A university engineering department wants a wheeled humanoid reception robot for open days, fairs and its entrance hall. It greets visitors, points the way and leads them there. It has a wheeled base, a torso, two moving arms and a head that turns, and it should read as a person from across a hall.

Students will run and repair it with hand tools and plain machines, so worn or broken pieces must be replaceable one at a time. Visitors, children among them, will touch it. Nothing may crush a finger, and surfaces must wipe clean or come off for washing. It works indoors on dry floors among people, table legs and stair heads, all of which it must notice. A stop button must work even if one switching element sticks. With power off it must hold on a ramp, yet one person must be able to release it and wheel it away. It must not drive while its charger is plugged in.

Cost matters: this is a middle-priced product, and five a year will not repay special tooling. The maker is a small robot builder with a general workshop. Its suppliers cover castings, sewn goods, sheet metal, mouldings, machining, woodwork, 3D printing, gears, welding and electronics.

| Target | Limit |
|---|---|
| Yearly volume | 5 |
| Height | 1,400 to 1,800 mm |
| Width, arms hanging | 550 mm at most |
| Length, arms hanging | 650 mm at most |
| Mass | 65 kg at most |
| Speed | 0.8 m/s at least |
| Stop from full speed, level floor | within 500 mm |
| Ramp | 1 in 12 |
| Door sill, from rest | 10 mm |
| Supply and run time | 24 V battery, 8 h |
| Arm | hanging to level, reach 550 mm at least |
| Load in each hand | 0.2 kg |
| Sideways pull on a hand, no damage | 100 N |
| Head turn | 80° each way at least |
| Push at 1,200 mm without tipping (force as in IEC 62368-1) | 20% of weight |

## Design

**What the hall does to it**

I plan on 52 kg, or 510 N. A 1 in 12 ramp then pulls with 510 / 12 = 43 N. The hardest load on the arm is a visitor's 100 N sideways pull on the hand. The hardest load on the whole robot is the push at 1,200 mm: 20% of the weight is 102 N.

**Six wheels on an uneven floor**

Two driven wheels in the middle let the robot turn on the spot, and castors at the corners hold a tall body up. If all six were rigid, the drive would fail at the foot of a ramp. With the front castors 178 mm ahead and the rear ones 176 mm behind, the drive wheels would hang about 7 mm clear. Sprung wheels would follow the floor, but the body would pitch on its springs whenever it braked.

I use two rockers instead. On each side one beam carries the drive wheel and the front castor, and turns freely on a shaft 90 mm ahead of the wheel axle. The rear castors are fixed on blocks. The foot and the crest of the ramp each ask about 3.2° of swing. Rubber buffers allow 5.5° one way and 6.1° the other.

The beam is 40 mm square aluminium bar, and the pivot is 42CrMo4 with 16 mm journals in bronze bushes. If the whole 510 N stood on one tyre, 82 mm outside the hanger, the journal would see 42 N m, or 105 MPa.

**Driving and stopping**

Hub motors of 165 mm diameter need no chain or gearbox. At 700°/s they give 1.0 m/s. The ramp asks 43 / 2 × 0.0825 = 1.8 N m of each, against 6 N m rated. Each has a spring-applied brake of 4 N m, which holds the ramp with power off. Both brakes give 97 N, or 1.9 m/s². From 1 m/s that is 270 mm, and about 360 mm with the sensors' delay.

**Width against tipping**

With the castors turned inward, the effective sideways support lies only 133 mm from the centreline. At 1,200 mm that resists a push of about 11% of the weight, or 56 N. Widening the base to the full 550 mm would reach only about 15%. Pushed from behind with the brakes on, the body hinges on the rocker shaft, about 99 mm ahead of the robot's centre of mass. The rockers stay down and add nothing, so some 40 N lifts the rear castors. The base is 450 mm wide, inside the arms' 494 mm, and falls short. Outriggers on the frame must catch the robot at least 0.2 × 1,200 = 240 mm from its centre of mass on every side. How far it leans before they touch, and how they clear ramp and sill within 550 × 650 mm, has to be worked out: sideways, the centre of mass may shift by only 550 / 2 − 240 = 35 mm. The 8 mm steel base plate and the battery on it keep the weight low.

**A frame under cloth**

Four posts of 20 × 20 aluminium extrusion rise 1,025 mm from the deck to the shoulder plate, tied by twelve rails. A welded frame would need a jig and would fix every bracket for good. The extrusion's slots take nuts wherever a plate or cover has to go.

A hard shell from hem to waist would cover about 0.9 m² and need forming tools or many printed pieces. A white cloth skirt over three ribs needs neither. It has a zip and a taped waist, so it drops for service and comes off for washing.

**Shoulders: more torque than the servo has**

With an upper arm of 1.2 kg, a forearm of 0.75 kg and 0.2 kg in the hand, a level arm asks about 6.4 N m. The bus servo that I want for all four arm joints gives about 4.5 N m rated, too little if coupled directly. A 20 to 40 tooth stage raises that to 8.5 N m, with 27 N m at peak.

The neck uses a smaller servo through 24 to 36 teeth. Both pairs have a 45 mm centre distance, so all three joints share one shaft, housing and bridge. The bridge carries the pinion on a dowel, which keeps the tooth force off the servo.

The 100 N pull on a straight arm makes 65 N m. Across two 6804 bearings 34 mm apart that is 1.9 kN each, against a static rating of about 2.3 kN. The shaft has a 13 mm bore for the next joint's lead.

**Arms that take a sideways pull**

Two 2 mm aluminium links lie 66 mm apart, so the 65 N m becomes about 985 N along each. With the elbow bent, the same pull twists the upper arm by 34 N m. A closed nylon box between the links takes this at about 3.6 MPa. Beyond the box the links bend edgewise under 34 / 0.066 = 515 N each, at about 90 MPa by its last screws.

The elbow servo lies in the forearm's root with a ball bearing on each side, 55 mm apart, so it gives only torque. Those bearings see about 610 N, within the smaller one's static rating of about 1.1 kN. The forearm's 6 mm plate sees about 95 MPa at its middle shell screw and up to 28.6 N m / 188 mm³ = 152 MPa beside the servo's opening. Links and plate are 6061-T6, which yields at about 240 MPa. The elbow asks about 1.6 N m, well under 4.5.

**Fingers**

The forearm's root is round, so no gap opens as it bends. Where it closes on the upper arm, the cuff ends in a soft rubber flap that buckles. The hoods over the shoulders hang on magnets in shallow cones and come off when pushed.

**Making five a year**

Plates and links are laser cut, and drilled or tapped where they need it. Rocker beams, castor blocks and frame bars are sawn from stock. Shafts, hubs and spacers are turned from bar, and the gears are hobbed. Covers, chest, arm shells and head are sintered in PA12 and painted, which gives curved skins with bosses and no tool. The chassis covers split in four to fit the printer. Wheels, castors, servos, scanner, computer and converters are bought.

**Seeing, stopping and charging**

A laser scanner looks out through a slot between base and deck. Duct and spacers hide about 36° of its view, beside and behind, so the controller bars reversing and turns the robot on the spot instead. A depth camera watches the floor ahead. Six downward sensors see stair edges from 120 to 850 mm outside the covers, beyond the 360 mm stop.

One channel of the stop button drops the power relays. The other removes the enable from the motor driver and the servo converter, so a welded relay still stops. The charger's plug bridges a third pin that inhibits driving. A rear switch releases the brakes from ahead of the main switch.

With a flat battery and no charger that switch would be dead, so a box of sixteen AA cells on the deck can feed it alone. A diode from each source keeps the cells from draining into the battery. Fresh cells give 25.6 V, and with about 0.2 ohm in each the brakes' 29 ohm get 25.6 × 29 / (29 + 16 × 0.2) = 23 V, or about 22 V behind the diode. That should last a quarter of an hour, by estimate. The cells are changed every year, used or not.

**Leads**

The harness climbs through a duct with a 38 mm bore and then through the ribs. The elbow leads pass the hollow shoulder shafts and lie in a slack bow inside the upper arms.

**Putting it together**

The running gear goes under the base plate, then battery, motor driver, power board and middle plate go on top. Covers, deck, frame and skirt follow. Shoulders with their arms, and the neck, are built on the bench and screwed on whole. The chest closes round them and the head goes on last. For service, the battery slides out behind the front cover, and the electronics tray and the dry cells lie under the skirt.

**Check against the brief**

- Volume: met; no piece needs a mould or die of its own.
- Height: met, about 1,606 mm over the ear fins.
- Width: met, 494 mm.
- Length: met, about 548 mm over hem and charging socket.
- Mass: 52 kg estimated; to be weighed.
- Speed: met, 1.0 m/s.
- Stop: 360 mm on the level, if the tyres grip. They carry about 100 N each, so the brakes ask up to 97 / 200 = 0.49; to be tested on the hall's floor. Going down the ramp it grows to about 570 mm.
- Ramp: met for torque, brakes and rocker travel.
- Sill: missed. The 63 mm castors take about 8 mm from rest, by estimate. They must grow to about 80 mm (63 × 10 / 8 = 79), to be tried on a 10 mm sill first, which takes more height under the base and room to swivel clear of the rocker beams.
- Supply: met, 24 V. Run time: to be tested. 480 Wh over 8 h allows 60 W; computer, controller, sensors and lamps take about 33 W, and the brakes 20 W more while they are released, which leaves 60 − 53 = 7 W for driving, servos and converter losses. That won't carry eight hours of steady driving, so a day's driving and arm work have to be added up, and the battery enlarged if it falls short.
- Arm: met, 0 to 90° and 650 mm.
- Hand load: met for torque, 6.4 N m against 8.5. The hand is a closed shape without a grip, so the load has to be strapped on. Whether that will do is a question for the university.
- Hand pull: to be tested. Bearings, links and forearm plate hold by the sums above, but the screws in the nylon hand and in the nylon box are unproven.
- Head: met, 90° each way.
- Push: missed. About 11% tips it sideways, and about 8% from behind lifts the rear castors, against 20%.
- Finger safety: to be tested, under the outriggers too.
- Noticing people, table legs and stair heads: to be tested, above all where the scanner's view is hidden. The bar on reversing must work before visitors come near.
- Stop circuit and charging lockout: to be tested.
- Brake release: to be tested, also on the dry cells alone, which give the 24 V brakes about 22 V by the sum above.
- Cleaning and repair: painted shells wipe clean and the skirt comes off. Most pieces are screwed on; a few, such as the window and the cuff flaps, are glued.
- Greeting, leading and reading as a person: not shown; to be tried with visitors across a hall.
- Cost: not costed; made pieces and bought units have to be priced before release.

Some other weak spots stay open. The arms have no brakes, so they sink when power is cut. They have no slip clutch, so a hard pull down turns the servos back. I still have to work out how hard a sinking arm presses on a hand below it, and what pull the servos' gears stand. If either is unsafe, the arms need brakes or clutches.

**Still open**

The model below has neither of these changes yet.

- Outriggers: the robot can't be released without them.
- Larger castors: these hold it up too, as they set the height of the base.

design.py (build123d, millimetres) builds the pieces and their assembly, and ends with product, the parts list, where each made piece names the folder of its shop programs. Its other words: bodies: what moves as one, the first standing still; joins: how the copies of a body hold; joints: a tree, each at 0 in the pose drawn; stops: copies that meet at the end of a range; couples: gears, screws, belts and cables; followers: pushed along until they touch; rolls: how it runs on the floor; cables: drawn only; order: each copy with the way it comes from, and how far; show: about six seconds of the product at work; along: threaded on before the wire is fixed; limbs: a latch, tab or flap that bends as part of its piece; yearly: how many are made in a year; spec: the ratings, loads, sizes and flows of such a product; drives: what moves each axis; tools: tool points with their payload. Part 1 of 5:

FILE: design.py
"""Wheeled humanoid reception robot: a two-wheel chassis on two rockers, an extrusion frame under a cloth skirt, two arms and a panning head.

The robot faces -y and its left is +x. Pairs are listed right first, then left.
"""

import math
from functools import cache
from itertools import accumulate

from build123d import *


UP, DOWN, LEFT, RIGHT, FRONT, BACK = (0, 0, 1), (0, 0, -1), (1, 0, 0), (-1, 0, 0), (0, -1, 0), (0, 1, 0)
SIDES = (-1, 1)
ON = (Align.CENTER, Align.CENTER, Align.MIN)
UNDER = (Align.CENTER, Align.CENTER, Align.MAX)
FAR = 700  # larger than any piece that it trims


def grid(dx, dy, x=0, y=0):
    """Four points, dx by dy apart, about (x, y)."""
    return [(x + i * dx / 2, y + j * dy / 2) for i in SIDES for j in SIDES]


def polar(radius, angle, x=0, y=0):
    return x + radius * math.cos(math.radians(angle)), y + radius * math.sin(math.radians(angle))


def bolt_circle(diameter, count=4, first=45):
    return [polar(diameter / 2, first + 360 * k / count) for k in range(count)]


def facing(point, way, along=None):
    """The place at point whose z runs along way."""
    return Location(Plane(point, x_dir=along, z_dir=way))


# Fasteners
CLEAR = {2.2: 2.6, 2.9: 3.4, 3: 3.4, 4: 4.5, 5: 5.5, 6: 6.6}  # clearance holes, ISO 273
PITCH = {3: 0.5, 4: 0.7, 5: 0.8, 6: 1}
PILOT = {2.2: 1.7, 2.9: 2.3}  # holes for thread-forming screws in nylon
CAP_HEAD = {3: (5.5, 2.5), 4: (7, 3), 5: (8.5, 4), 6: (10, 5)}  # ISO 4762: diameter, key
BUTTON_HEAD = {3: (5.7, 1.65, 2), 4: (7.6, 2.2, 2.5), 5: (9.5, 2.75, 3), 6: (10.5, 3.3, 4)}  # ISO 7380: diameter, height, key
SUNK_HEAD = {4: (9, 2.5), 6: (13.4, 4)}  # ISO 10642: diameter, key
PAN_HEAD = {2.2: (4.2, 1.8), 2.9: (5.5, 2.4)}  # diameter, height
INSERT = {3: (4, 4), 4: (5, 6)}  # heat-set inserts: hole, length
BOSS_D, TUBE_D, TUBE_BORE, TUBE_FLOOR = 8, 10, 6.6, 3  # screw bosses, and the tubes that sink their screws
PLUG_D, PLUG_L = 7, 6  # soft white plugs close the tubes flush
LEAD_IN = 0.5  # chamfer of bores and shaft ends
LEAD_HOLE, GROMMET_D, GROMMET_BARB, GROMMET_BORE, GROMMET_LIP = 14, 17, 14.8, 11.5, 1.5  # snap-in grommets where a lead passes a plate
PLAY = 0.3  # between printed pieces
WASHER = (6.4, 25, 1.5)  # penny washer M6: bore, outside, thickness
SET_SCREW = (6, 10, 3)  # ISO 4026: thread, length, key
BUFFER = (20, 16.8, 5)  # self-adhesive rubber buffer: foot, tip, height
DOWEL_D, DOWEL_L, DOWEL_LEAD, DOWEL_PRESS, DOWEL_SEAT = 8, 24, 1.6, 0.015, 7.99  # ISO 8734, m6, in a hole that is reamed for a press fit
MAGNET_D, MAGNET_T = 8, 3

# Swivel castor 63 x 25, as sold
CASTOR_D = 63  # wheel diameter
CASTOR_W = 25  # tread width
CASTOR_H = 82  # total height, floor to plate top
CASTOR_PL = 60  # plate length
CASTOR_PW = 60  # plate width
CASTOR_PT = 2  # plate thickness
CASTOR_HX = 48  # bolt holes apart, along the plate's length
CASTOR_HY = 48  # bolt holes apart, along its width
CASTOR_HOLE = 6.4  # bolt hole
CASTOR_OFF = 22  # axle behind the swivel axis
CASTOR_HUB = 29  # hub length, between the fork's legs
CASTOR_AXLE = 6  # axle bolt
CASTOR_T = 2  # fork sheet thickness
CASTOR_RACE = 42  # diameter of the swivel bearing
CASTOR_RH = 8  # height of the swivel bearing

# Hexagon standoffs, as sold: thread, height, stud, width across flats, depth of the female thread
BOARD_STANDOFF, BRIDGE_STANDOFF = (3, 8, 6, 5.5, 6), (5, 35, 8, 8, 10)
STANDOFF_L = BOARD_STANDOFF[1]

# Charging socket GX16, as sold
SOCKET_RING = 3  # pins on the circle: minus, plus, and one that the charger's plug bridges to minus
SOCKET_PC = 7.6  # pins' circle
SOCKET_PIND = 2  # pin diameter
SOCKET_THREAD = 16  # thread, pitch 1 mm
SOCKET_FRONT = 11.5  # from the panel's back to the front end
SOCKET_FLANGE = 19  # flange diameter
SOCKET_FT = 2.5  # flange thickness
SOCKET_REAR = 16  # diameter behind the flange
SOCKET_BACK = 7.5  # from the panel's back to the insert's end
SOCKET_CUP = 4.5  # length of the solder cups
SOCKET_L = 23.5  # length overall
SOCKET_INSIDE = 13.2  # bore for the plug
SOCKET_NUT = 18  # nut across flats
SOCKET_NUTT = 2  # nut thickness

# Emergency stop button, 22 mm, as sold
STOP_D = 22  # threaded body in the hole
STOP_COLLAR = 29.5  # collar diameter
STOP_COLLAR_H = 11  # collar height
STOP_HEAD = 40  # mushroom head diameter
STOP_HEAD_H = 19  # head height
STOP_RISE = 39  # head's top above the panel
STOP_TRAVEL = 5  # travel to the latch
STOP_PANEL = 2  # panel thickness that it is drawn for
STOP_MAX_PANEL = 5  # thickest panel
STOP_NUT = 29  # fixing ring diameter
STOP_NUT_H = 6  # fixing ring height
STOP_DEEP = 47  # depth behind the panel's front
STOP_BLOCK_W = 10  # width of one contact block
STOP_BLOCK_L = 38  # length of the contact blocks
STOP_BLOCKS = 2  # contact blocks side by side
STOP_SCREW = 5.5  # head of a terminal screw, turned from behind

# Loudspeaker 66 x 66, as sold
SPEAKER_W = 66  # frame's width, both ways
SPEAKER_DEEP = 33  # depth behind the flange
SPEAKER_CUT = 61  # cut-out
SPEAKER_PITCH = 53  # between the screw holes, both ways
SPEAKER_HOLE = 3.6  # screw hole
SPEAKER_TRAY = 19  # basket depth
SPEAKER_MAG = 45  # magnet diameter
SPEAKER_MAG_T = 8  # magnet thickness
SPEAKER_MAG_ID = 22  # magnet's hole
SPEAKER_PLATE = 3  # thickness of each steel plate at the magnet

# Electret microphone, as sold
MIC_D = 9.7  # diameter of the can
MIC_H = 4.5  # height of the can, without terminals and cloth (0.2)
MIC_FELT = 7  # diameter of the dust cloth
MIC_PORT = 1.2  # sound hole under the cloth
MIC_PITCH = 2.54  # between the terminals
MIC_PAD = 1.8  # solder pad
MIC_PAD_T = 0.2  # how far the solder stands out behind
MIC_PIN_D = 0.5  # pin diameter (a capsule without pins: within the solder)
MIC_PIN_L = 0.2  # how far the pins stand out behind (without pins: the solder's height)

# Circlip DIN 471 20 x 1.2, as sold
CLIP_T = 1.2  # ring thickness
CLIP_LUG = 4  # height of the lugs, across the ring
CLIP_B = 2.6  # ring's width opposite the gap
CLIP_HOLE = 2  # plier holes
CLIP_WIDE = 4  # width of a lug, along the ring
CLIP_GROOVE = 19  # groove diameter
CLIP_GAP = 3.6  # gap between the lugs, fitted

# Needle bearing HK0810, as sold
NEEDLE_OD = 12  # outside diameter, once pressed in
NEEDLE_L = 10  # width
NEEDLE_D = 1.5  # needle diameter
NEEDLES = 15  # needles
NEEDLE_WALL = 0.5  # cup wall

# Rocker switch 21 x 24, two poles, as sold
RELEASE_RIM = (21, 24, 2)  # in front of the panel
RELEASE_HOLE = (19.4, 22)  # cut-out in a 2 mm panel
RELEASE_BODY = (18.9, 21.7, 12.5)  # behind the panel's front
RELEASE_WELL = (16.9, 20.3, 4.6)  # the rocker's room, down from the panel's front
RELEASE_TILT, RELEASE_PIVOT = 10, 1.2  # the rocker's tilt to either side, and its pins
RELEASE_TAB, RELEASE_TAB_PITCH = (0.8, 4.8, 7.5), (7, 11)  # push-on tabs; between those of one pole, and between the poles

# Chassis covers
PLAN_W, PLAN_L, PLAN_R = 450, 530, 160
WALL = 3
COVER_Z0, COVER_Z1 = 35, 238
BELT_INSET, BUMPER_INSET = 8, 4  # the top belt and the front panel lie back from the flank
FLANK_Z, BUMPER_Z, CHEEK_Z, SILL_Z = 199, 182, 204, 44  # where each panel's bevel starts
BEVEL = 1.25  # rise of a bevel for each mm of depth
SILL_BLEND_R, SILL_BLEND_ANGLE, SILL_BLEND_SIZE = 20, 27, (30, 8.5)  # the sill sweeps up into the lamp's boss, so far round the corner
STRIP_LEAD_X, STRIP_LEAD_Z, STRIP_LEAD_D = -40, 42, 8  # the front sill is a contact strip, whose lead passes the cover here
CHEEK = [(-206, 178), (-170, 216), (-110, 216), (-110, 178)]  # y, z: the front panel climbs toward the arch
SEAM_Y, SEAM_GAP, BED_SLANT = 184, 0.4, 45  # covers and band are split in four to fit the printer
FLANGE_INSET, FIX_INSET, TAB_W, TAB_T = 31, 22, 16, 4  # flange, tabs and their screws
PEG_D, PEG_L, PEG_GAP = 8, 6, 1  # a cover drops on two pegs and is screwed from above, so it comes off while the robot stands
ARCH_Y, ARCH_Z, ARCH_R, ARCH_W, ARCH_FROM, ARCH_SWEEP = -66, 126, 97, 6, 90, 96  # vent round the lamp
PLAN_CORNER = (PLAN_W / 2 - PLAN_R, PLAN_L / 2 - PLAN_R)
SIDE_FIX_ANGLE, END_FIX_ANGLE = 13, 52  # on the corner arcs
SIDE_FIXES, END_FIXES = (grid(*(2 * v for v in polar(PLAN_R - FIX_INSET, a, *PLAN_CORNER))) for a in (SIDE_FIX_ANGLE, END_FIX_ANGLE))
COVER_FIXES = SIDE_FIXES + END_FIXES
PANEL_Z, PANEL_X, PANEL_T, PANEL_THIN = 165, 40, 2, 36  # main switch, brake release and charging socket in the rear cover
SWITCH_HOLE = (19.2, 12.9)  # snap-in rocker
VENT_W, VENT_L, VENT_PITCH = 4, 30, 10
REAR_VENT_Z = 125

# Ring lamps
LAMP_Y, LAMP_Z, LAMP_D, LAMP_T, LAMP_SINK = -70, 128, 127, 10, 9
LAMP_BOSS_R = 78  # the flank wraps round the lamp at this radius
RING_OD, RING_ID, RING_T = 103, 77, 3
LED_OD, LED_ID, LED_T = 100, 80, 2
LAMP_FIXES = bolt_circle(50, 3, 90)
LAMP_LEAD, LAMP_LEAD_D = 45, 6  # the lead leaves this far ahead of the centre

# Chassis frame
BASE_Z, BASE_T, MIDDLE_Z, MIDDLE_T, PLATE_INSET = 102, 8, 230, 4, 13
BASE_TOP, MIDDLE_TOP = BASE_Z + BASE_T, MIDDLE_Z + MIDDLE_T
PILLAR_D, PILLAR_L, PILLAR_TAP = 16, MIDDLE_Z - BASE_TOP, 14
PILLARS = grid(208, 440) + grid(252, 160)  # the battery slides out between the front pair
WHEEL_BAY, CARRIER_BAY, BAY_R = (143, -90, 90), (76, -36, 28), 6  # inner edge and both ends of each notch

# Hub motors, 6.5 inch, with spring-applied brakes
WHEEL_D, WHEEL_W, RIM_D, TRACK = 165, 45, 130, 370
BRAKE_D, BRAKE_W = 70, 14
AXLE_D, AXLE_FLAT, AXLE_COLLAR = 16, 6, 24  # the flat lies this far from the centre
AXLE_Z = WHEEL_D / 2

# Castors
CASTOR_FRONT, CASTOR_REAR = (126, -178), (136, 176)  # as far out as they can swivel inside the covers
CASTORS = [(s * x, y) for s in SIDES for x, y in (CASTOR_FRONT, CASTOR_REAR)]
CASTOR_HOLES = grid(CASTOR_HX, CASTOR_HY)
FRONT_CASTOR_FIXES, REAR_CASTOR_FIXES = ([(x + u, y + v) for x, y in CASTORS[k::2] for u, v in CASTOR_HOLES] for k in range(2))
CASTOR_BLOCK_T = BASE_Z - CASTOR_H  # the rear pair is rigid, on blocks under the base plate

# The rockers: on each side one beam carries the drive wheel and the front castor, and turns by itself on a fixed shaft
# Weight alone presses each tyre down, with 100 N on a level floor and 65 N when the other rides a lip. No castor lifts under the brakes' 97 N; that takes 140 N.
CARRIER_X, CARRIER_TOP, CARRIER_BAR, CARRIER_ENDS = CASTOR_FRONT[0], CASTOR_H, 40, (-122, 56)  # square bar; its ends lie so far from the wheel's axle
AXLE_SLOT, SLOT_DEPTH = 16.1, CARRIER_TOP - AXLE_Z + AXLE_FLAT
CAP_T, CAP_L, CAP_GAP = 25, 44, 1  # the cap is a saddle, 17.5 thick over the axle, which bears its four screws at 10 N m
CAP_Z, CAP_FIXES, CARRIER_TAP = CARRIER_TOP + CAP_GAP, grid(22, 28), 16
NOSE_T, NOSE_PAD_END, NOSE_END, NOSE_R = 6, -116, -50, 5  # the castor arm: as wide as the castor's plate, then as narrow as the carrier
NOSE_FIXES = [(0, -113), (0, -60)]
PIVOT_Y, PIVOT_Z = -90, 58
PIVOT_BUSH, BRIDGE_BUSH = (16, 22, 16, 28, 3), (20, 23, 11.5, 30, 1.5)  # flanged bushes in H7 seats: bore, outside, length, flange and its thickness
BUSH_PRESS, PIVOT_END_PLAY = 0.04, 0.2  # a bush's outside is s7, as sold; the play is that at each flange
PIVOT_SPAN = CARRIER_BAR + 2 * (PIVOT_BUSH[4] + PIVOT_END_PLAY)  # from the hanger to the shaft's end
PIVOT_D, PIVOT_END_D, PIVOT_L = 20, 15.96, 2 * CARRIER_X + PIVOT_SPAN
HANGER_T, HANGER_W, HANGER_UNDER, HANGER_PITCH, HANGER_TAP, HANGER_BORE = 16, 40, 17, 22, 14, 16
HANGER_X, HANGER_H = PIVOT_L / 2 - PIVOT_SPAN - HANGER_T, BASE_Z - PIVOT_Z  # its inner face, on the shaft's shoulder, and its top above the pivot
HANGER_FIXES = grid(2 * HANGER_X + HANGER_T, HANGER_PITCH, 0, PIVOT_Y)
BUFFERS = [(CASTOR_FRONT[1], CARRIER_TOP + NOSE_T), (44, CARRIER_TOP)]  # y, z: on the castor arm and on the carrier's tail


def swing(y, z):
    """The angle at which the buffer that stands at (y, z) meets the base plate."""
    reach, height = abs(y - PIVOT_Y) + BUFFER[1] / 2, z + BUFFER[2] - PIVOT_Z
    return round(math.copysign(math.degrees(math.asin(HANGER_H / math.hypot(reach, height)) - math.atan2(height, reach)), y - PIVOT_Y), 2)


DROOP, BUMP = (swing(*at) for at in BUFFERS)

# Units in the chassis
BATTERY, BATTERY_Y = (180, 170, 95), -115
PAD_T, PAD_FREE, PAD_H = 5.5, 8, 34  # foam on the rear bracket, squeezed and as cut
STRAP_T, STRAP_W, STRAP_R, STRAP_SPAN, STRAP_FOOT, STRAP_PLAY = 2, 40, 2, 182, 26, 1.5  # the strap stays on; the battery slides through it on the flush plate
STRAP_FIXES = [(s * 108, BATTERY_Y) for s in SIDES]
BRACKET_T, BRACKET_R, BRACKET_LEG, BRACKET_HOLE = 3, 3, 42, 30  # angle brackets, at the ends of the battery and the feet of the posts
BATTERY_STOPS = (BATTERY_Y - BATTERY[1] / 2, BATTERY_Y + BATTERY[1] / 2 + PAD_T)
BATTERY_STOP_FIXES = [(0, y + s * BRACKET_HOLE) for y, s in zip(BATTERY_STOPS, SIDES)]
DRIVER, DRIVER_Y, DRIVER_PITCH, DRIVER_FOOT = (150, 97, 31), 68, (140, 70), 3
DRIVER_FIXES = grid(*DRIVER_PITCH, 0, DRIVER_Y)
PILOT_BOX, PILOT_AT, PILOT_PITCH = (120, 80, 30), (-30, 75), (100, 60)  # navigation controller
PILOT_FIXES = grid(*PILOT_PITCH, *PILOT_AT)
SCANNER, SCANNER_Y, SCANNER_PITCH = (77, 39), -170, (60, 60)
SCAN_H, SCAN_WINDOW = 30, 10  # its beam leaves so far above its foot, in the middle of a window
SCANNER_FIXES = grid(*SCANNER_PITCH, 0, SCANNER_Y)
SCANNER_LEAD, DEPTH_LEAD = (0, -112), (-60, -112)
DEPTH_CAMERA, DEPTH_PITCH = (69, 22, 18), (56, 12)
DEPTH_Y, DEPTH_RISE, DEPTH_TILT = -239, 4, 20  # at the mouth of the slot, under the scan plane, and tilted down: it sees the floor from 180 ahead of the cover, and a shoe from 120
CRADLE_T, CRADLE_L, CRADLE_FOOT, CRADLE_FOOT_Y, CRADLE_PITCH = 3, 27, (52, 14, 10), 19, 40  # its shelf, and the foot behind it
CRADLE_FIXES = [(s * CRADLE_PITCH / 2, DEPTH_Y + CRADLE_FOOT_Y) for s in SIDES]
DEPTH_NOTCH, DEPTH_NOTCH_Y = 76, -235  # in the middle plate and the front cover's flange
# Six cliff sensors lie behind the deck band and look down and out through the slot, at the floor from 120 to 850 outside the covers; a stop from 1 m/s takes 360 with their delay
CLIFF, CLIFF_FOOT, CLIFF_PITCH = (20, 16, 14), (36, 2), 28
CLIFF_ANGLE, CLIFF_INSET, CLIFF_Z, CLIFF_TILT = 68, 35, 289, 50  # round the corners; the middle of the foot; from straight down
CLIFF_FIXES = [(s * CLIFF_PITCH / 2, 0) for s in SIDES]
CLIFF_PAD, CLIFF_PAD_T, CLIFF_PAD_HOLE, CLIFF_SHELF = (-8, 14), 6, (18, 7), (30, 298, 4)  # the pad across its slope; its shelf's inset, underside and thickness
CLIFF_NOTCH = (40, 42)  # in the deck plate: width and inset
UNIT_TAP = 8  # depth of the tapped holes in bought units

# Circuit boards, and where each plug sits on them
BOARD_T, BOARD_R, BOARD_HOLE = 1.6, 3, 3.2
POWER_BOARD, POWER_Y, POWER_PITCH = (170, 110), 178, (130, 100)
POWER_FIXES = grid(*POWER_PITCH, 0, POWER_Y)
POWER_PLUGS = {"battery": (-70, -22), "wheels": (70, -30), "servos": (70, 4), "charger": (-68.5, 16), "switch": (-50, 44), "computer": (-36, 44), "pilot": (-24, 44),
               "right lamp": (-14, 44), "left lamp": (-4, 44), "stop": (10, 44), "wheel enable": (23, 44), "servo enable": (35, 44), "watch": (49, 44),
               "inhibit": (-72, 39), "release": (-43, -47), "right brake": (-33, -47), "hold": (-19, -47), "left brake": (-4, -47), "dry cells": (60, 27)}
DRIVE_FUSE_X, FUSE_PEG = -25, 2.4  # the holder of the wheels' fuse stands on a peg
SERVO_BOARD, SERVO_PITCH = (150, 80), (140, 70)
SERVO_PLUGS = {"supply": (0, -32), "right shoulder": (54, 31), "right elbow": (27, 31), "neck": (0, 31), "left elbow": (-27, 31), "left shoulder": (-54, 31),
               "display": (67, -10), "button": (-67, -14), "speaker": (-30, -33), "sound": (-50, -33)}
NANO_AT = (36, -14.5)  # the microcontroller module; its USB socket faces down

# Deck
DECK_Z, DECK_T, DECK_INSET = 277, 5, 8
DECK_TOP = DECK_Z + DECK_T
BAND_Z0, BAND_Z1, BAND_INSET, BAND_LIP = 274, 320, 2, 14
SPACERS, SPACER_D = grid(300, 310), 20
HARNESS, DUCT_D, DUCT_BORE, DUCT_COLLAR = (70, -12), 44, 38, 52
CELL_BOX, CELL_AT, CELL_PITCH = (160, 74, 40), (15, 105), (150, 50)  # dry cells for the brake release, between the posts
CELL_FIXES = grid(*CELL_PITCH, *CELL_AT)

# Frame of 20 x 20 extrusion, slot 6
BAR, BAR_CORE, BAR_R, SLOT_LIP = 20, 4.2, 1, 1.8
BAR_SLOT = [(3.1, 10), (3.1, 8.2), (5.5, 8.2), (5.5, 6.5), (2.9, 3.9)]  # half of one slot
BAR_TAP = 14
FRAME_W, FRAME_D, FRAME_Y = 230, 160, 105  # between the posts' centres
POSTS = grid(FRAME_W, FRAME_D, 0, FRAME_Y)
FRAME_X, FRAME_FRONT, FRAME_BACK = (FRAME_W + BAR) / 2, FRAME_Y - (FRAME_D + BAR) / 2, FRAME_Y + (FRAME_D + BAR) / 2
BRACKET_FIXES = grid(2 * (FRAME_X + BRACKET_HOLE), FRAME_D, 0, FRAME_Y)
NUT, NUT_END, NUT_EDGE, NUT_RIB, NUT_BALL = (11.5, 9.5, 3.7), 4, 1.7, (5.8, 0.8), 2  # slot nut M5; its sprung ball holds it wherever it is put
CONNECTOR, CONNECTOR_TAB = (19.6, 10.5, 1.5), (5.8, 3)  # a rail's connector: its plate in the post's slot; the width of its two tabs, and how far they enter the rail's slots
SHEET_T = 3

# Skirt: half width, front, back and corner radius at even steps from the hem to the waist
HEM_Z, WAIST_Z, CLOTH_T, HEM_H = 312, 1012, 1, 42
SKIRT_ROWS = [(228, -268, 268, 163), (211, -256, 248, 140), (192, -242, 239, 112), (175, -221, 234, 89), (165, -192, 231, 71), (161, -156, 226, 57),
              (159, -126, 222, 45), (157, -100, 218, 34), (154, -77, 214, 24), (151, -58, 211, 15), (148, -44, 208, 9)]
SKIRT_STEP = (WAIST_Z - HEM_Z) / (len(SKIRT_ROWS) - 1)
SKIRT_SEAM_X, ZIP_W = 142, 6  # four panels meet at the corners; the zip lies in the left rear seam
TAPE_W, TAPE_T = 20, 2  # hook-and-loop tape holds the waist to the top rib
FOLD = 4  # height of the cloth's folds at the hem
RIB_ROWS, RIB_T, RIB_RIM, RIB_PLAY = (2, 5, 10), 5, 28, 0.1
RIB_Z = [HEM_Z + row * SKIRT_STEP - CLOTH_T - RIB_T for row in RIB_ROWS]
RIB_FIXES = grid(120, FRAME_D, 0, FRAME_Y)
TIE_HOLE, TIE_PITCH, TIE_AT = 4, 30, (25, 12)  # a row of holes for the harness's ties
CROSS_RAIL_Z, SIDE_RAIL_Z = [z - BAR / 2 for z in RIB_Z], [z - 3 * BAR / 2 for z in RIB_Z]

# Electronics tray
TRAY, TRAY_Z = (2 * FRAME_X, 136), SIDE_RAIL_Z[0] + BAR / 2
TRAY_FIXES = grid(FRAME_W, 80)
COMPUTER, COMPUTER_AT, COMPUTER_PITCH = (112, 112, 50), (-38, 0), (95, 95)
SERVO_CONVERTER, SERVO_CONVERTER_AT, SERVO_CONVERTER_PITCH = (76, 74, 40), (62, -29), (64, 60)
CONVERTER, CONVERTER_AT, CONVERTER_PITCH = (56, 54, 32), (66, 39), (44, 42)
TRAY_UNIT_FIXES = grid(*COMPUTER_PITCH, *COMPUTER_AT) + grid(*SERVO_CONVERTER_PITCH, *SERVO_CONVERTER_AT) + grid(*CONVERTER_PITCH, *CONVERTER_AT)
BOARD_PLATE, BOARD_PLATE_T, BOARD_PLATE_Z = (2 * FRAME_X, 90), 5, 1095
BOARD_PLATE_FIXES = grid(FRAME_W, 60)

# Servos: case length and width, height above and below the ears' underside, output from the near end, length over the ears, hole pitches, screw, horn's top
LARGE_SERVO = dict(length=65, width=30, above=12, below=36, axis=16, ears=84, pitch=(75, 18), screw=4, horn=20)
SMALL_SERVO = dict(length=40, width=20, above=10, below=27, axis=10, ears=55, pitch=(48, 10), screw=3, horn=17)
EAR_T, SERVO_PLAY, SERVO_LEAD = 4, 0.6, 5
HORN_D, HORN_T, HORN_PILOT, HORN_SHAFT, HORN_FIXES = 24, 4, 8, 7, bolt_circle(18)

# The geared joint of shoulders and neck; z runs outward from the face of its plate
JOINT_PLATE_T = 5
MODULE, PRESSURE_ANGLE, BACKLASH = 1.5, 20, 0.1
SHOULDER_TEETH, NECK_TEETH = (40, 20), (36, 24)  # gear and pinion; from stop to stop the neck's servo makes 285 degrees, so its encoder always knows the head's place
GEAR_W, GEAR_HUB, GEAR_L, PINION_END = 10, 30, 30, 32  # a pinion ends this far from its servo's ears
GEAR_CENTRES = MODULE * sum(SHOULDER_TEETH) / 2
JOINT_BEARING = (20, 23.8, 32, 7)  # 6804: bore, inner ring, outside, width
HOUSING_D, HOUSING_TOP, HOUSING_BORE, HOUSING_SPIGOT, HOUSING_FLANGE, HOUSING_FLANGE_T = 40, 36, 29, 38, 58, 5
HOUSING_FIXES, SEAT_PRESS = bolt_circle(48), 0.02
SHAFT_D, SHAFT_BORE, SHAFT_COLLAR, SHAFT_END = 20, 13, 23, -50  # a lead passes the bore with its plug on
JOURNAL_D, GEAR_SEAT_D = 19.99, 19.97  # the shaft slides through its bearings by hand, g6; collar and gear hold it between the housing's shoulders
HUB_CIRCLE, HUB_PITCH = 28, (16, 23)
HUB_D, HUB_T, HUB_TOP, HUB_PILOT, HUB_PILOT_H, HUB_FIXES = 40, 6, 44, 17, 4, grid(*HUB_PITCH)
GEAR_Z = -JOINT_PLATE_T - GEAR_L
KEY_W, KEY_L, KEY_SINK, KEY_Z, KEYWAY_TOP = 4, 20, 2.5, -20, 11.8  # DIN 6885
CLIP_GROOVE_W = 1.3  # DIN 471
JOINT_HOLE = 46  # in the shells

# The gear bridge: centred on the shaft's end, it carries the pinion on a dowel, which fixes the centre distance and takes the tooth force off the servo
BRIDGE_T, BRIDGE_R, BRIDGE_HALF = 8, 8, [(80, 26), (-6, 52), (-20, 20)]
BRIDGE_FIXES, BRIDGE_ACCESS = [(x, s * y) for x, y in ((0, 42), (72, 20)) for s in SIDES], 9
BRIDGE_Z = -JOINT_PLATE_T - BRIDGE_STANDOFF[1] - BRIDGE_T
PINION_PIN_Z = -JOINT_PLATE_T - PINION_END + NEEDLE_L - 0.5 - DOWEL_L
SHOULDER_STOP_R = 21  # a dowel in the gear runs in a slot of the bridge

# Arms: s runs along a link, t across it toward the front, w outward from the arm's inner face
SHOULDER_Y, SHOULDER_Z, UPPER_ARM, FOREARM = 122, 1215, 315, 335
SHOULDER_ANGLE, ELBOW_ANGLE = 31, 57  # forward from hanging; bent from straight
SHOULDER_RANGE, ELBOW_RANGE, PAN_RANGE = (0, 90), (0, 110), (-90, 90)
ARM_WALL, LINK_T, ARM_W, ARM_SPLIT, ARM_EDGE = 2, 2, 75, 67.5, 3
ARM_OUTLINE = [(282, 48), (-27, 34), (-27, -34), (70, -51), (195, -47)]  # s, t, from the front of the lug round to its back
ARM_CORNERS, LUG_R = (12, 12, 12, 150, 150), 35
CUFF_S, CUFF_HARD_S, CUFF_LEDGE = 275, 229, 12  # the cuff's hard front ends 25 short of the closed forearm; a soft flap, bonded on a ledge, makes up the rest
ARM_FIXES, ARM_BOSS_W = [(205, 32), (235, -31)], 60  # clear of the chest once the arm is raised
ARM_END, LID_LUG_T, LID_LUG_L = ARM_OUTLINE[1][0], 18, 9  # two more screws hold the lid through the arm's end
LINK_W, LINK_END_R, OUTER_LINK_W = HUB_D, 32, 68
BRACE_STATIONS, BRACE_PITCH, BRACE_END, BRACE_WEB, BRACE_HOLE, BRACE_PILOT = (32, 56, 224, 248), 30, 7, 3, 18, 14
BRACE_FIXES = [(s, side * BRACE_PITCH / 2) for s in BRACE_STATIONS for side in SIDES]
ARM_HUB_BORE, ARM_HUB_FLOOR, ARM_HUB_SINK, ARM_HUB_TAP = HUB_PILOT + 0.2, 8, 8, 10
ARM_HUB_FIXES = bolt_circle(HUB_CIRCLE, first=0)
FORE_INNER, FORE_ROOT, FORE_SPLIT, FORE_OUTER = 3, 5, 46, 66.5  # w of the forearm's faces
ROOT_R, FORE_STEP, FORE_HALF, WRIST_S, HAND_R = 34, 45, 40, 290, 35
FORE_LEAD_D, FORE_LEAD_ANGLE, FORE_LEAD_W = 11, 125, 24
FORE_FIXES, HAND_FIXES = [(s, 0) for s in (82, 160, 236)], [(264, 0), (276, 0)]
FORE_LINK_W, FORE_LINK_T, FORE_LINK_NECK, FORE_LINK_END = 41, 6, 100, 282
HAND_LIP, HAND_TONGUE = 6, (20, 10)
GROOVE_W, GROOVE_DEEP, HAND_GROOVES, ARM_GROOVE_S = 1, 0.5, (22, FORE_SPLIT), -12  # seams round the hand's nose, at these w, and across the top of the upper arm

# The elbow: a plate on each side of the forearm's link holds a ball bearing, so that the servo gives only torque
INNER_BEARING, OUTER_BEARING = (15, 17.9, 24, 5, 26, 1.1), (30, 33.8, 42, 7, 45, 1.75)  # F6802 and F6806: bore, inner ring, outside, width, flange and its thickness
PIN_COLLAR, PIN_COLLAR_T = 17, 1
CUP_COLLAR, CUP_BORE, CUP_FLOOR, CUP_PILOT = 33, HORN_D + PLAY, 1.5, 11  # the elbow cup lies over the horn and runs in the outer bearing
ELBOW_PLATE_R, ELBOW_PLATE_END, INNER_PLATE_T, OUTER_PLATE_T = 31, 67, 4, 5
ELBOW_POSTS, ELBOW_POST_D, ELBOW_POST_TAP, ELBOW_SINK = grid(46, 50, 37), 10, 10, (8.5, 2.4)
ELBOW_SPACER_FIT, ELBOW_SEAT_MATCH = 0.4, 0.05  # the spacers are faced to fit, up to so much long or short, until the cup seats on horn and bearing within so much
ELBOW_STOP_R, ELBOW_STOP_D, ELBOW_STOP_L = 22, 8, 6  # a pin behind the inner link runs in a slot of the inner plate; the link covers both at every angle
ELBOW_STOP_ANGLES = [180 + s * (ELBOW_RANGE[1] - ELBOW_RANGE[0]) / 2 for s in SIDES]  # the slot's ends, which lie evenly behind the pivot
ELBOW_STOPS = [polar(ELBOW_STOP_R, a, UPPER_ARM) for a in ELBOW_STOP_ANGLES[::-1]]  # the pin of each arm
ELBOW_SEAT_W = ARM_WALL + LINK_T + PIN_COLLAR_T
INNER_PLATE_W, OUTER_PLATE_W = ELBOW_SEAT_W + INNER_BEARING[5], FORE_OUTER - ARM_WALL - PLAY - OUTER_PLATE_T
ELBOW_SERVO_W = OUTER_LINK_W - CUP_FLOOR - LARGE_SERVO["horn"]
FORE_LINK_AT = ELBOW_SERVO_W - FORE_LINK_T

# Chest: height above the waist, half width and front of each row
CHEST_ROWS, CHEST_BACK, CHEST_R = [(0, 150, -45), (148, 168, -62), (328, 168, -8)], 210, 5
CHEST_H, CHEST_X = CHEST_ROWS[-1][:2]
CHEST_FOOT, CHEST_LAP, CHEST_LAP_PLAY = 10, 5, 0.6
COLLAR, COLLAR_Y, COLLAR_H, COLLAR_R = (96, 100), 134, 13, 12
HOOD_H, HOOD_FLARE, HOOD_Y = 82, 36, (-4, 206)
HOOD_FIXES = [(20, 264), (80, 296), (182, 264)]  # y, height: a hood hangs on three magnets, and lets go before it can crush a finger against the rising arm
HOOD_CONE, HOOD_CONE_H = (14, 12), 1  # each magnet lies in a 45 degree cone, which locates the hood and lifts it off when it is pushed
WINDOW, WINDOW_T, WINDOW_X, WINDOW_Z = (80, 35), 2, -110, 109
DISPLAY, DISPLAY_GLASS, DISPLAY_PITCH, DISPLAY_SINK = (68, 40), (56, 20), (62, 34), 9
BUTTON_D, BUTTON_X, BUTTON_Z, PANEL_HOLE = 30, 114, 180, 22.3  # 22 mm panel hole
CHEST_JOINS, CHEST_JOIN_D, CHEST_JOIN_FLOOR = [(s * x, z) for s in SIDES for x, z in ((146, 40), (158, 296))], 15, 6
CHEST_JOIN_HOLE, CHEST_JOIN_WELL = 5.2, 9  # shank and button head float, as the two halves shrink unequally
CHEST_TOP_FIXES, CHEST_BACK_FIXES, CHEST_SEAT = [(s * 100, 48) for s in SIDES], grid(FRAME_W, 200, 0, 150), 5  # the turned head uncovers the top ones
HATCH, HATCH_Z, HATCH_LEDGE, HATCH_PITCH = (190, 150), 102, 14, (176, 136)
HATCH_HOLE = 3.8  # its screws float, as hatch and chest shrink unequally
SPEAKER_STAND, SPEAKER_FLANGE = 7, 0.8
STOP_Z = 240  # stop button on the back
SIDE_PLATE_Z = (-72, 58)  # from the shoulder's axis
SIDE_PLATE_FIXES = [(SHOULDER_Y - y, z) for y in (FRAME_Y - FRAME_D / 2, FRAME_Y + FRAME_D / 2) for z in (SIDE_PLATE_Z[0] + 12, SIDE_PLATE_Z[1] - 12)]
JOINT_LEAD = (GEAR_CENTRES, 44)  # the servo's lead passes its plate here

# Head: y from the neck's axis, z from its floor
HEAD_Z, HEAD_W, CAP_W, CAP_LIP = 1356, 222, 6, 14
HEAD_OUTLINE = [(-100, 0), (-132, 10), (-154, 44), (-163, 94), (-146, 148), (-111, 191), (-60, 224), (-14, 233), (20, 227), (46, 208), (73, 150), (81, 98), (68, 44), (43, 10), (18, 0)]
HEAD_CENTRE = (-39, 117)
CAP_FIXES_AT = (0.6, 0.76, 0.9)  # along the outline, at the back
EAR_STEPS, EAR_SPIGOT, EAR_FIXES = [(120, 8), (92, 10)], 30, [(-25, 0), (25, 0)]  # diameter and height of each step
FIN_T, FIN_ROOT, FIN_TIP, FIN_HEEL, FIN_TAB = 10, 28, (93, 136), (97, 59), (16, 6)  # from the ear's centre
CAMERA_AT, CAMERA_TILT, LENS_D, LENS_L, CAMERA_BOARD, CAMERA_PITCH = (-137, 15), 20, 14, 22, (38, 24), 30
MIC_AT, MIC_HOLE = (45, -88), 6
HEAD_PLATE, HEAD_FLOOR, HEAD_PAD = (110, 32), 7, (170, 150)  # the floor is thickened round the neck
HEAD_FIXES = grid(*HUB_PITCH[::-1])
HEAD_EYE, HEAD_EYE_BORE = 18, 14  # a collar on the floor keeps the camera's lead off the head plate
PAN_PEG_D, PAN_PEG_L, PAN_PEG_R, PAN_SLOT, PAN_SLOT_END = 10, 7, 27, 13, 92  # a peg in a slot of the collar stops the head at 95 degrees and saves its lead
POST_TOP = HEAD_Z - HUB_TOP - JOINT_PLATE_T


# Features that many pieces share

def plan(inset, z=0):
    """The chassis seen from above."""
    with BuildSketch(Plane.XY.offset(z)) as outline:
        RectangleRounded(PLAN_W - 2 * inset, PLAN_L - 2 * inset, PLAN_R - inset)
    return outline.sketch


def rim(side, end, angle):
    """On the floor under the chassis' outline, so far round a corner from the flank, or with end 0 in the flank's middle; y points inward."""
    x, y = polar(PLAN_R, angle, *PLAN_CORNER)
    return Pos(side * x, end * y) * Rot(0, 0, 90 + math.degrees(math.atan2(end * (y - PLAN_CORNER[1]), side * (x - PLAN_CORNER[0]))))


def pierce(diameter, points):
    """Round holes in the sketch at hand."""
    with Locations(*points):
        Circle(diameter / 2, mode=Mode.SUBTRACT)


def rod(diameter, z0, z1, places=((0, 0),), mode=Mode.ADD):
    """A boss, or with SUBTRACT a hole, from z0 to z1 at each place."""
    with Locations(*places), Locations((0, 0, (z0 + z1) / 2)):
        Cylinder(diameter / 2, abs(z1 - z0), mode=mode)


def bore(diameter, z0, z1, places=((0, 0),)):
    rod(diameter, z0, z1, places, Mode.SUBTRACT)


def countersink(thread, depth, places):
    """Holes for countersunk screws, down from each place."""
    head = SUNK_HEAD[thread][0]
    bore(CLEAR[thread], -depth, 0, places)
    with Locations(*places):
        Cone(thread / 2, head / 2, (head - thread) / 2, align=UNDER, mode=Mode.SUBTRACT)


def stop_slot(radius, pin, first, last, centre=(0, 0)):
    """A curved slot, whose ends a pin meets at these angles."""
    slack = math.degrees(PLAY / radius)
    with BuildLine(mode=Mode.PRIVATE) as way:
        CenterArc(centre, radius, first + slack, last - first - 2 * slack)
    with BuildSketch(mode=Mode.PRIVATE) as slot:
        SlotArc(way.edge(), pin + 2 * PLAY)
    return slot.sketch


def block(x, y, z, mode=Mode.ADD):
    """A box between two values on each axis."""
    with Locations([tuple(sum(v) / 2 for v in (x, y, z))]):
        Box(*(abs(b - a) for a, b in (x, y, z)), mode=mode)


def turned(profile):
    """The half section of a turned piece, from (diameter, z) points."""
    with BuildSketch(Plane.XZ) as half:
        with BuildLine():
            Polyline([(d / 2, z) for d, z in profile], close=True)
        make_face()
    return half.sketch


def handed(right, side):
    """A piece of the right side, or its mirror image for the left."""
    if side < 0:
        return right
    with BuildPart() as left:
        add(right)
        mirror(about=Plane.XZ, mode=Mode.REPLACE)
    return left.part


ALL = (-FAR, FAR)


# Chassis

@cache
def make_base_plate():
    with BuildPart() as plate:
        with BuildSketch() as flat:
            add(plan(PLATE_INSET))
            for edge, front, back in (WHEEL_BAY, CARRIER_BAY):
                with Locations(*[(s * PLAN_W / 2, (front + back) / 2) for s in SIDES]):
                    RectangleRounded(PLAN_W - 2 * edge, back - front, BAY_R, mode=Mode.SUBTRACT)
            corners = [(x, y) for x, bay in ((WHEEL_BAY[0], CARRIER_BAY), (PLAN_W / 2 - PLATE_INSET, WHEEL_BAY)) for y in bay[1:]]
            fillet([v for v in flat.vertices() if (round(abs(v.X), 3), round(v.Y, 3)) in corners], BAY_R)
            pierce(CLEAR[6], PILLARS)
            pierce(PEG_D + 2 * PLAY, COVER_FIXES)
            for thread, points in BASE_TAPS.items():
                pierce(thread, points)
        extrude(amount=BASE_T)
        countersink(6, BASE_T, [(*p, BASE_T) for p in HANGER_FIXES])
    return plate.part


BASE_TAPS = {6: REAR_CASTOR_FIXES, 5: STRAP_FIXES + BATTERY_STOP_FIXES, 4: DRIVER_FIXES, 3: POWER_FIXES}


@cache
def make_middle_plate():
    with BuildPart() as plate:
        with BuildSketch():
            add(plan(PLATE_INSET))
            with Locations((0, -PLAN_L / 2)):
                RectangleRounded(DEPTH_NOTCH, PLAN_L + 2 * DEPTH_NOTCH_Y, BAY_R / 2, mode=Mode.SUBTRACT)
            pierce(CLEAR[6], PILLARS + SPACERS)
            pierce(CLEAR[4], PILOT_FIXES)
            pierce(CLEAR[3], SCANNER_FIXES + CRADLE_FIXES)
            pierce(4, COVER_FIXES)
            pierce(DUCT_D + 2 * PLAY, [HARNESS])
            pierce(LEAD_HOLE, [SCANNER_LEAD, DEPTH_LEAD])
        extrude(amount=MIDDLE_T)
    return plate.part


CLIFF_RIMS = [rim(side, end, CLIFF_ANGLE * abs(end)) for side in SIDES for end in (-1, 0, 1)]  # on each side: front, flank, rear
CLIFF_PLACES = [at * Pos(0, CLIFF_INSET, CLIFF_Z) * Rot(180 - CLIFF_TILT, 0, 0) for at in CLIFF_RIMS]


@cache
def make_deck_plate():
    with BuildPart() as plate:
        with BuildSketch():
            add(plan(DECK_INSET))
            with Locations(*CLIFF_RIMS):
                RectangleRounded(CLIFF_NOTCH[0], 2 * CLIFF_NOTCH[1], BAY_R / 2, mode=Mode.SUBTRACT)
            pierce(CLEAR[6], SPACERS)
            pierce(CLEAR[5], POSTS)
            pierce(5, BRACKET_FIXES)
            pierce(4, CELL_FIXES)
            pierce(4, COVER_FIXES)
            pierce(DUCT_D + 2 * PLAY, [HARNESS])
        extrude(amount=DECK_T)
    return plate.part


def column_profile(diameter, length):
    return [(0, 0), (diameter - 2 * LEAD_IN, 0), (diameter, LEAD_IN), (diameter, length - LEAD_IN), (diameter - 2 * LEAD_IN, length), (0, length)]


SPACER_L = DECK_Z - MIDDLE_TOP
TAP_RUN_OUT = 3  # a blind hole is drilled this much deeper than it is tapped


def tapped(thread, depth, places):
    """Blind tapped holes that run down from each place."""
    core = thread - PITCH[thread]
    bore(thread, -depth, 0, places)
    bore(core, -depth - TAP_RUN_OUT, 0, places)


def column(profile, thread=6, depth=PILLAR_TAP):
    """A turned post, tapped at both ends."""
    with BuildPart() as post:
        revolve(turned(profile), Axis.Z)
        tapped(thread, depth, [facing((0, 0, 0), DOWN), facing((0, 0, profile[-1][1]), UP)])
    return post.part


@cache
def make_pillar():
    return column(column_profile(PILLAR_D, PILLAR_L))


@cache
def make_deck_spacer():
    return column(column_profile(SPACER_D, SPACER_L))


CARRIER_PIVOT = (PIVOT_Y, PIVOT_Z - CARRIER_TOP)
CARRIER_FIXES = CAP_FIXES + NOSE_FIXES


@cache
def make_wheel_carrier():
    """The origin lies on its top face, over the wheel's axle, which lies with its flat on the floor of the slot."""
    with BuildPart() as carrier:
        block((-CARRIER_BAR / 2, CARRIER_BAR / 2), CARRIER_ENDS, (-CARRIER_BAR, 0))
        block(ALL, (-AXLE_SLOT / 2, AXLE_SLOT / 2), (-SLOT_DEPTH, 0), Mode.SUBTRACT)
        bore(PIVOT_BUSH[1], -CARRIER_BAR, CARRIER_BAR, [facing((0, *CARRIER_PIVOT), LEFT)])
        chamfer(carrier.edges().filter_by(GeomType.CIRCLE), LEAD_IN)
        tapped(6, CARRIER_TAP, CARRIER_FIXES)
    return carrier.part


@cache
def make_axle_cap():
    """Its feet lie on z = 0, clear of the carrier, and its saddle on the round of the axle."""
    with BuildPart() as cap:
        Box(CARRIER_BAR, CAP_L, CAP_T, align=ON)
        bore(AXLE_D, -CARRIER_BAR, CARRIER_BAR, [facing((0, 0, AXLE_Z - CAP_Z), LEFT)])
        bore(CLEAR[6], 0, CAP_T, CAP_FIXES)
    return cap.part


NOSE_TAPS = [(x, y + CASTOR_FRONT[1]) for x, y in CASTOR_HOLES]


@cache
def make_castor_arm():
    """It lies on the carrier, and shares its origin."""
    half = [(CASTOR_PL / 2, CASTOR_FRONT[1] - CASTOR_PW / 2), (CASTOR_PL / 2, NOSE_PAD_END), (CARRIER_BAR / 2, NOSE_PAD_END), (CARRIER_BAR / 2, NOSE_END)]
    with BuildPart() as arm:
        with BuildSketch() as flat:
            Polygon(*half, *[(-x, y) for x, y in half[::-1]], align=None)
            fillet(flat.vertices(), NOSE_R)
            pierce(6, NOSE_TAPS)
            pierce(CLEAR[6], NOSE_FIXES)
        extrude(amount=NOSE_T)
    return arm.part


@cache
def make_castor_block():
    with BuildPart() as spacer:
        Box(CASTOR_PL, CASTOR_PW, CASTOR_BLOCK_T, align=ON)
        bore(CLEAR[6], 0, CASTOR_BLOCK_T, CASTOR_HOLES)
    return spacer.part


PIVOT_END = [(PIVOT_END_D - 2 * LEAD_IN, PIVOT_L / 2), (PIVOT_END_D, PIVOT_L / 2 - LEAD_IN), (PIVOT_END_D, HANGER_X), (PIVOT_D, HANGER_X)]

@cache
def make_pivot_shaft():
    """Each journal carries a hanger and a rocker; a screw and washer in its end keep the rocker on."""
    half = [(0, PIVOT_L / 2), *PIVOT_END]
    with BuildPart() as shaft:
        revolve(turned(half + [(d, -z) for d, z in half[::-1]]), Axis.Z)
        tapped(6, PILLAR_TAP, [facing((0, 0, s * PIVOT_L / 2), (0, 0, s)) for s in SIDES])
    return shaft.part


HANGER_SET = (-HANGER_UNDER, 0, -HANGER_T / 2)  # the mouth of the set screw's hole


@cache
def make_pivot_hanger():
    """The pivot is the z axis, the shaft's shoulder lies on z = 0, and x points up to the base plate."""
    with BuildPart() as hanger:
        block((-HANGER_UNDER, HANGER_H), (-HANGER_W / 2, HANGER_W / 2), (-HANGER_T, 0))
        bore(HANGER_BORE, -HANGER_T, 0)
        chamfer(hanger.edges().filter_by(GeomType.CIRCLE).sort_by(Axis.Z)[-1], LEAD_IN)
        tapped(6, HANGER_TAP, [facing((HANGER_H, s * HANGER_PITCH / 2, -HANGER_T / 2), LEFT) for s in SIDES])
        bore(SET_SCREW[0], 0, HANGER_UNDER, [facing(HANGER_SET, LEFT)])
    return hanger.part


DEPTH_PLACE = Pos(0, 0, DEPTH_RISE) * Rot(DEPTH_TILT, 0, 0)


@cache
def make_camera_cradle():
    """Its foot stands on the middle plate, at z = 0, and its shelf slopes down into the plate's notch."""
    with BuildPart() as cradle:
        with Locations((0, CRADLE_FOOT_Y)):
            Box(*CRADLE_FOOT, align=ON)
        with Locations(DEPTH_PLACE):
            block((-DEPTH_CAMERA[0] / 2, DEPTH_CAMERA[0] / 2), (-DEPTH_CAMERA[1] / 2, CRADLE_L - DEPTH_CAMERA[1] / 2), (-CRADLE_T, 0))
            bore(CLEAR[3], -CRADLE_T, 0, grid(*DEPTH_PITCH))
        bore(PILOT[2.9], 0, CRADLE_FOOT[2], [(x, CRADLE_FOOT_Y) for x, _ in CRADLE_FIXES])
    return cradle.part


STRAP_H = BATTERY[2] + STRAP_PLAY  # inside


@cache
def make_battery_strap():
    inner, outer, toe = STRAP_SPAN / 2, STRAP_SPAN / 2 + STRAP_T, STRAP_SPAN / 2 + STRAP_T + STRAP_FOOT
    half = [(toe, 0), (inner, 0), (inner, STRAP_H), (-inner, STRAP_H), (-inner, 0), (-toe, 0)]
    back = [(-toe, STRAP_T), (-outer, STRAP_T), (-outer, STRAP_H + STRAP_T), (outer, STRAP_H + STRAP_T), (outer, STRAP_T), (toe, STRAP_T)]
    with BuildPart() as strap:
        with BuildSketch(Plane.XZ) as section:
            with BuildLine():
                Polyline(half + back, close=True)
            make_face()
            for corners, radius in ((((inner, STRAP_H), (outer, STRAP_T)), STRAP_R), (((inner, 0), (outer, STRAP_H + STRAP_T)), STRAP_R + STRAP_T)):
                fillet([v for v in section.vertices() if (round(abs(v.X), 3), round(v.Y, 3)) in corners], radius)
        extrude(amount=STRAP_W / 2, both=True)
        bore(CLEAR[5], 0, STRAP_T, [(x, 0) for x, _ in STRAP_FIXES])
    return strap.part


@cache
def make_battery_pad():
    """As cut; the front bracket drives the battery into it by 30%."""
    with BuildPart() as pad:
        with BuildSketch():
            RectangleRounded(BAR, PAD_H, 3)
        extrude(amount=PAD_FREE)
    return pad.part


def panel(inset, top, wall):
    """A raised panel all round the chassis, bevelled back into the belt above top."""
    depth = BELT_INSET + 1 - inset
    with BuildPart() as raised:
        loft([plan(inset + wall, COVER_Z0), plan(inset + wall, top - wall / 2), plan(inset + wall + depth, top - wall / 2 + BEVEL * depth)], ruled=True)
    return raised.part


@cache
def chassis_body(wall=0):
    """The outside of the covers, or with wall the room in them."""
    with BuildPart() as flanks:  # the rear panel runs forward and wraps round each lamp
        block(ALL, (LAMP_Y, FAR), (0, COVER_Z1))
        for side in SIDES:
            for depth in (-1, 22):
                with BuildSketch(Plane.YZ.offset(side * (PLAN_W / 2 - wall - depth))):
                    with Locations((LAMP_Y, 0)):
                        SlotCenterToCenter(2 * LAMP_Z, 2 * (LAMP_BOSS_R - wall / 2 + BEVEL * depth), rotation=90)
            loft(ruled=True)
        add(panel(0, FLANK_Z, wall), mode=Mode.INTERSECT)
    with BuildPart() as body:
        extrude(plan(BELT_INSET + wall, COVER_Z0), COVER_Z1 - COVER_Z0)
        add([panel(BUMPER_INSET, BUMPER_Z, wall), panel(0, SILL_Z, wall), flanks.part])
    return body.part


def lamp_place(side):
    """The floor of a lamp's recess; z points out and y up."""
    return facing((side * (PLAN_W / 2 - LAMP_SINK), LAMP_Y, LAMP_Z), (side, 0, 0), (0, side, 0))


def rear_panel(x):
    """On the outside of the rear cover."""
    return facing((x, PLAN_L / 2, PANEL_Z), BACK, UP)


def tabs(z, inset):
    """Tabs from each fixing of a cover out to the wall that lies at inset."""
    with BuildSketch(Plane.XY.offset(z)) as lugs:
        for x, y in COVER_FIXES:
            way = math.degrees(math.atan2(y - math.copysign(PLAN_CORNER[1], y), x - math.copysign(PLAN_CORNER[0], x)))
            with Locations(polar(FIX_INSET / 2, way, x, y)):
                SlotCenterToCenter(FIX_INSET, TAB_W, rotation=way)
        add(plan(inset), mode=Mode.INTERSECT)
    return lugs.sketch


@cache
def chassis_shell():
    """All four covers in one."""
    with BuildPart() as cheeks:
        with BuildSketch(Plane.YZ):
            Polygon(*CHEEK[::-1], align=None)
            pierce(2 * ARCH_R, [(ARCH_Y, ARCH_Z)])
        extrude(amount=PLAN_W, both=True)
        add(panel(BUMPER_INSET, CHEEK_Z, 0), mode=Mode.INTERSECT)
    length, depth = SILL_BLEND_SIZE
    with BuildPart() as blends:
        for side in SIDES:
            with Locations(rim(side, -1, SILL_BLEND_ANGLE) * Pos(0, 0, SILL_Z + SILL_BLEND_R)):
                block((0, side * length), (0, depth), (-SILL_BLEND_R - 1, 0))
                Cone(SILL_BLEND_R + PLAY, SILL_BLEND_R + PLAY - BEVEL * depth, depth, rotation=(-90, 0, 0), align=ON, mode=Mode.SUBTRACT)
        add(panel(0, FLANK_Z, 0), mode=Mode.INTERSECT)
    with BuildPart() as lugs:
        extrude(tabs(BASE_TOP + PEG_GAP, 0), TAB_T)
        add(chassis_body(WALL / 2), mode=Mode.INTERSECT)
        rod(PEG_D, BASE_TOP + PEG_GAP - PEG_L, BASE_TOP + PEG_GAP, COVER_FIXES)
        chamfer(lugs.edges().group_by(Axis.Z)[0], 2 * LEAD_IN)
    lamps = [lamp_place(s) for s in SIDES]
    with BuildPart() as shell:
        add([chassis_body(), cheeks.part, blends.part])
        add(chassis_body(WALL), mode=Mode.SUBTRACT)
        with BuildSketch(Plane.XY.offset(MIDDLE_TOP)):
            add(plan(BELT_INSET + 1))
            add(plan(FLANGE_INSET), mode=Mode.SUBTRACT)
            pierce(CLEAR[4], COVER_FIXES)
        extrude(amount=COVER_Z1 - MIDDLE_TOP)
        add(lugs.part)
        rod(LAMP_D + 2 * WALL, -WALL, LAMP_SINK - WALL, lamps)
        rod(LAMP_D + 2 * WALL, 0, LAMP_SINK - WALL + 0.5, lamps)
        bore(LAMP_D + 2 * PLAY, 0, LAMP_T, lamps)
        bore(CLEAR[2.9], -WALL, 0, [at * Pos(p) for at in lamps for p in LAMP_FIXES])
        bore(LAMP_LEAD_D, -WALL, 0, [at * Pos(-s * LAMP_LEAD, 0) for at, s in zip(lamps, SIDES)])
        with BuildSketch(Plane.YZ):
            with BuildLine(mode=Mode.PRIVATE) as arch:
                CenterArc((ARCH_Y, ARCH_Z), ARCH_R, ARCH_FROM, ARCH_SWEEP)
            SlotArc(arch.edge(), ARCH_W)
        extrude(amount=PLAN_W, both=True, mode=Mode.SUBTRACT)
    return shell.part


@cache
def make_side_cover(side):
    with BuildPart() as cover:
        add(chassis_shell())
        block((0, side * FAR), (SEAM_GAP - SEAM_Y, SEAM_Y - SEAM_GAP), ALL, Mode.INTERSECT)
    return cover.part


def across_the_bed(piece):
    """The end covers and bands are built on the slant, since only the diagonal of the printer's bed is long enough."""
    with BuildPart() as slanted:
        add(piece, rotation=(0, 0, BED_SLANT))
    return slanted.part


@cache
def make_contact_strip():
    """The sill round the front; it is bought by length, and stuck on the cover."""
    with BuildPart() as strip:
        add(panel(0, SILL_Z, 0))
        extrude(plan(BUMPER_INSET), COVER_Z1, mode=Mode.SUBTRACT)
        block(ALL, (-FAR, -SEAM_Y), ALL, Mode.INTERSECT)
    return strip.part


@cache
def make_front_cover():
    """The front panel runs down behind the contact strip."""
    with BuildPart() as backing:
        extrude(plan(BUMPER_INSET, COVER_Z0), BAR)
        extrude(plan(BUMPER_INSET + WALL, COVER_Z0), BAR, mode=Mode.SUBTRACT)
    with BuildPart() as cover:
        add(chassis_shell())
        block(ALL, ALL, (0, COVER_Z0 + BAR), Mode.SUBTRACT)
        add(backing.part)
        block(ALL, (-FAR, -SEAM_Y), ALL, Mode.INTERSECT)
        block((-DEPTH_NOTCH / 2, DEPTH_NOTCH / 2), (BELT_INSET + WALL - PLAN_L / 2, 0), (MIDDLE_TOP, COVER_Z1), Mode.SUBTRACT)
        bore(STRIP_LEAD_D, 0, BAR, [facing((STRIP_LEAD_X, -PLAN_L / 2, STRIP_LEAD_Z), BACK)])
    return across_the_bed(cover.part)


@cache
def make_rear_cover():
    with BuildPart() as cover:
        add(chassis_shell())
        block(ALL, (SEAM_Y, FAR), ALL, Mode.INTERSECT)
        bore(PANEL_THIN, -WALL - 1, -PANEL_T, [rear_panel(s * PANEL_X) for s in (-1, 0, 1)])  # thinned for the switches' clips and the socket's nut
        bore(SOCKET_THREAD + PLAY, -WALL, 0, [rear_panel(PANEL_X)])
        for x, hole in ((-PANEL_X, SWITCH_HOLE), (0, RELEASE_HOLE)):
            with Locations(rear_panel(x)):
                Box(*hole, 2 * WALL, mode=Mode.SUBTRACT)
        with BuildSketch(Plane.XZ.offset(-PLAN_L / 2)):
            with Locations((0, REAR_VENT_Z)), GridLocations(VENT_PITCH, 0, 11, 1):
                SlotOverall(VENT_L, VENT_W, rotation=90)
        extrude(amount=WALL, mode=Mode.SUBTRACT)
    return across_the_bed(cover.part)


@cache
def make_lamp_bezel():
    with BuildPart() as bezel:
        rod(LAMP_D, 0, LAMP_T)
        fillet(bezel.edges().sort_by(Axis.Z)[-1], 1)
        for outer, inner, depth in ((RING_OD + PLAY, RING_ID - PLAY, RING_T), (LED_OD + PLAY, LED_ID - PLAY, RING_T + LED_T + 2)):
            with BuildSketch(Plane.XY.offset(LAMP_T)):
                Circle(outer / 2)
                Circle(inner / 2, mode=Mode.SUBTRACT)
            extrude(amount=-depth, mode=Mode.SUBTRACT)
        bore(RING_ID - 2 * WALL, 0, LAMP_T - 2)
        rod(BOSS_D, 0, LAMP_T - 2, LAMP_FIXES)
        bore(PILOT[2.9], 0, LAMP_T - 2, LAMP_FIXES)
        bore(LAMP_LEAD_D, 0, LAMP_T - RING_T - LED_T, [(s * LAMP_LEAD, 0) for s in SIDES])
    return bezel.part


@cache
def make_light_ring():
    with BuildPart() as ring:
        rod(RING_OD, 0, RING_T)
        bore(RING_ID, 0, RING_T)
    return ring.part


@cache
def deck_band():
    """All four pieces of the band in one, from its lower edge."""
    height, half, (reach, under, thickness) = BAND_Z1 - BAND_Z0, CLIFF_FOOT[0] / 2, CLIFF_SHELF
    with BuildPart() as pads:  # a sloping pad on a shelf for each cliff sensor
        with Locations(*CLIFF_RIMS):
            block((-half, half), (0, reach), (under, under + thickness))
        with Locations(*CLIFF_PLACES):
            block((-half, half), CLIFF_PAD, (-CLIFF_PAD_T, 0))
            Box(*CLIFF_PAD_HOLE, 2 * CLIFF_PAD_T, mode=Mode.SUBTRACT)
            bore(PILOT[2.2], -CLIFF_PAD_T, 0, CLIFF_FIXES)
        extrude(plan(BAND_INSET + 1), BAND_Z1, mode=Mode.INTERSECT)
    with BuildPart() as band:
        extrude(plan(BAND_INSET), height)
        fillet(band.edges().filter_by(Plane.XY), 1.5)
        extrude(plan(BAND_INSET + WALL), height - WALL, mode=Mode.SUBTRACT)
        extrude(plan(BAND_LIP), height, mode=Mode.SUBTRACT)
        extrude(tabs(DECK_TOP - BAND_Z0, BAND_INSET + 1), TAB_T)
        bore(CLEAR[4], 0, height, COVER_FIXES)
        add(Pos(0, 0, -BAND_Z0) * pads.part)
    return band.part
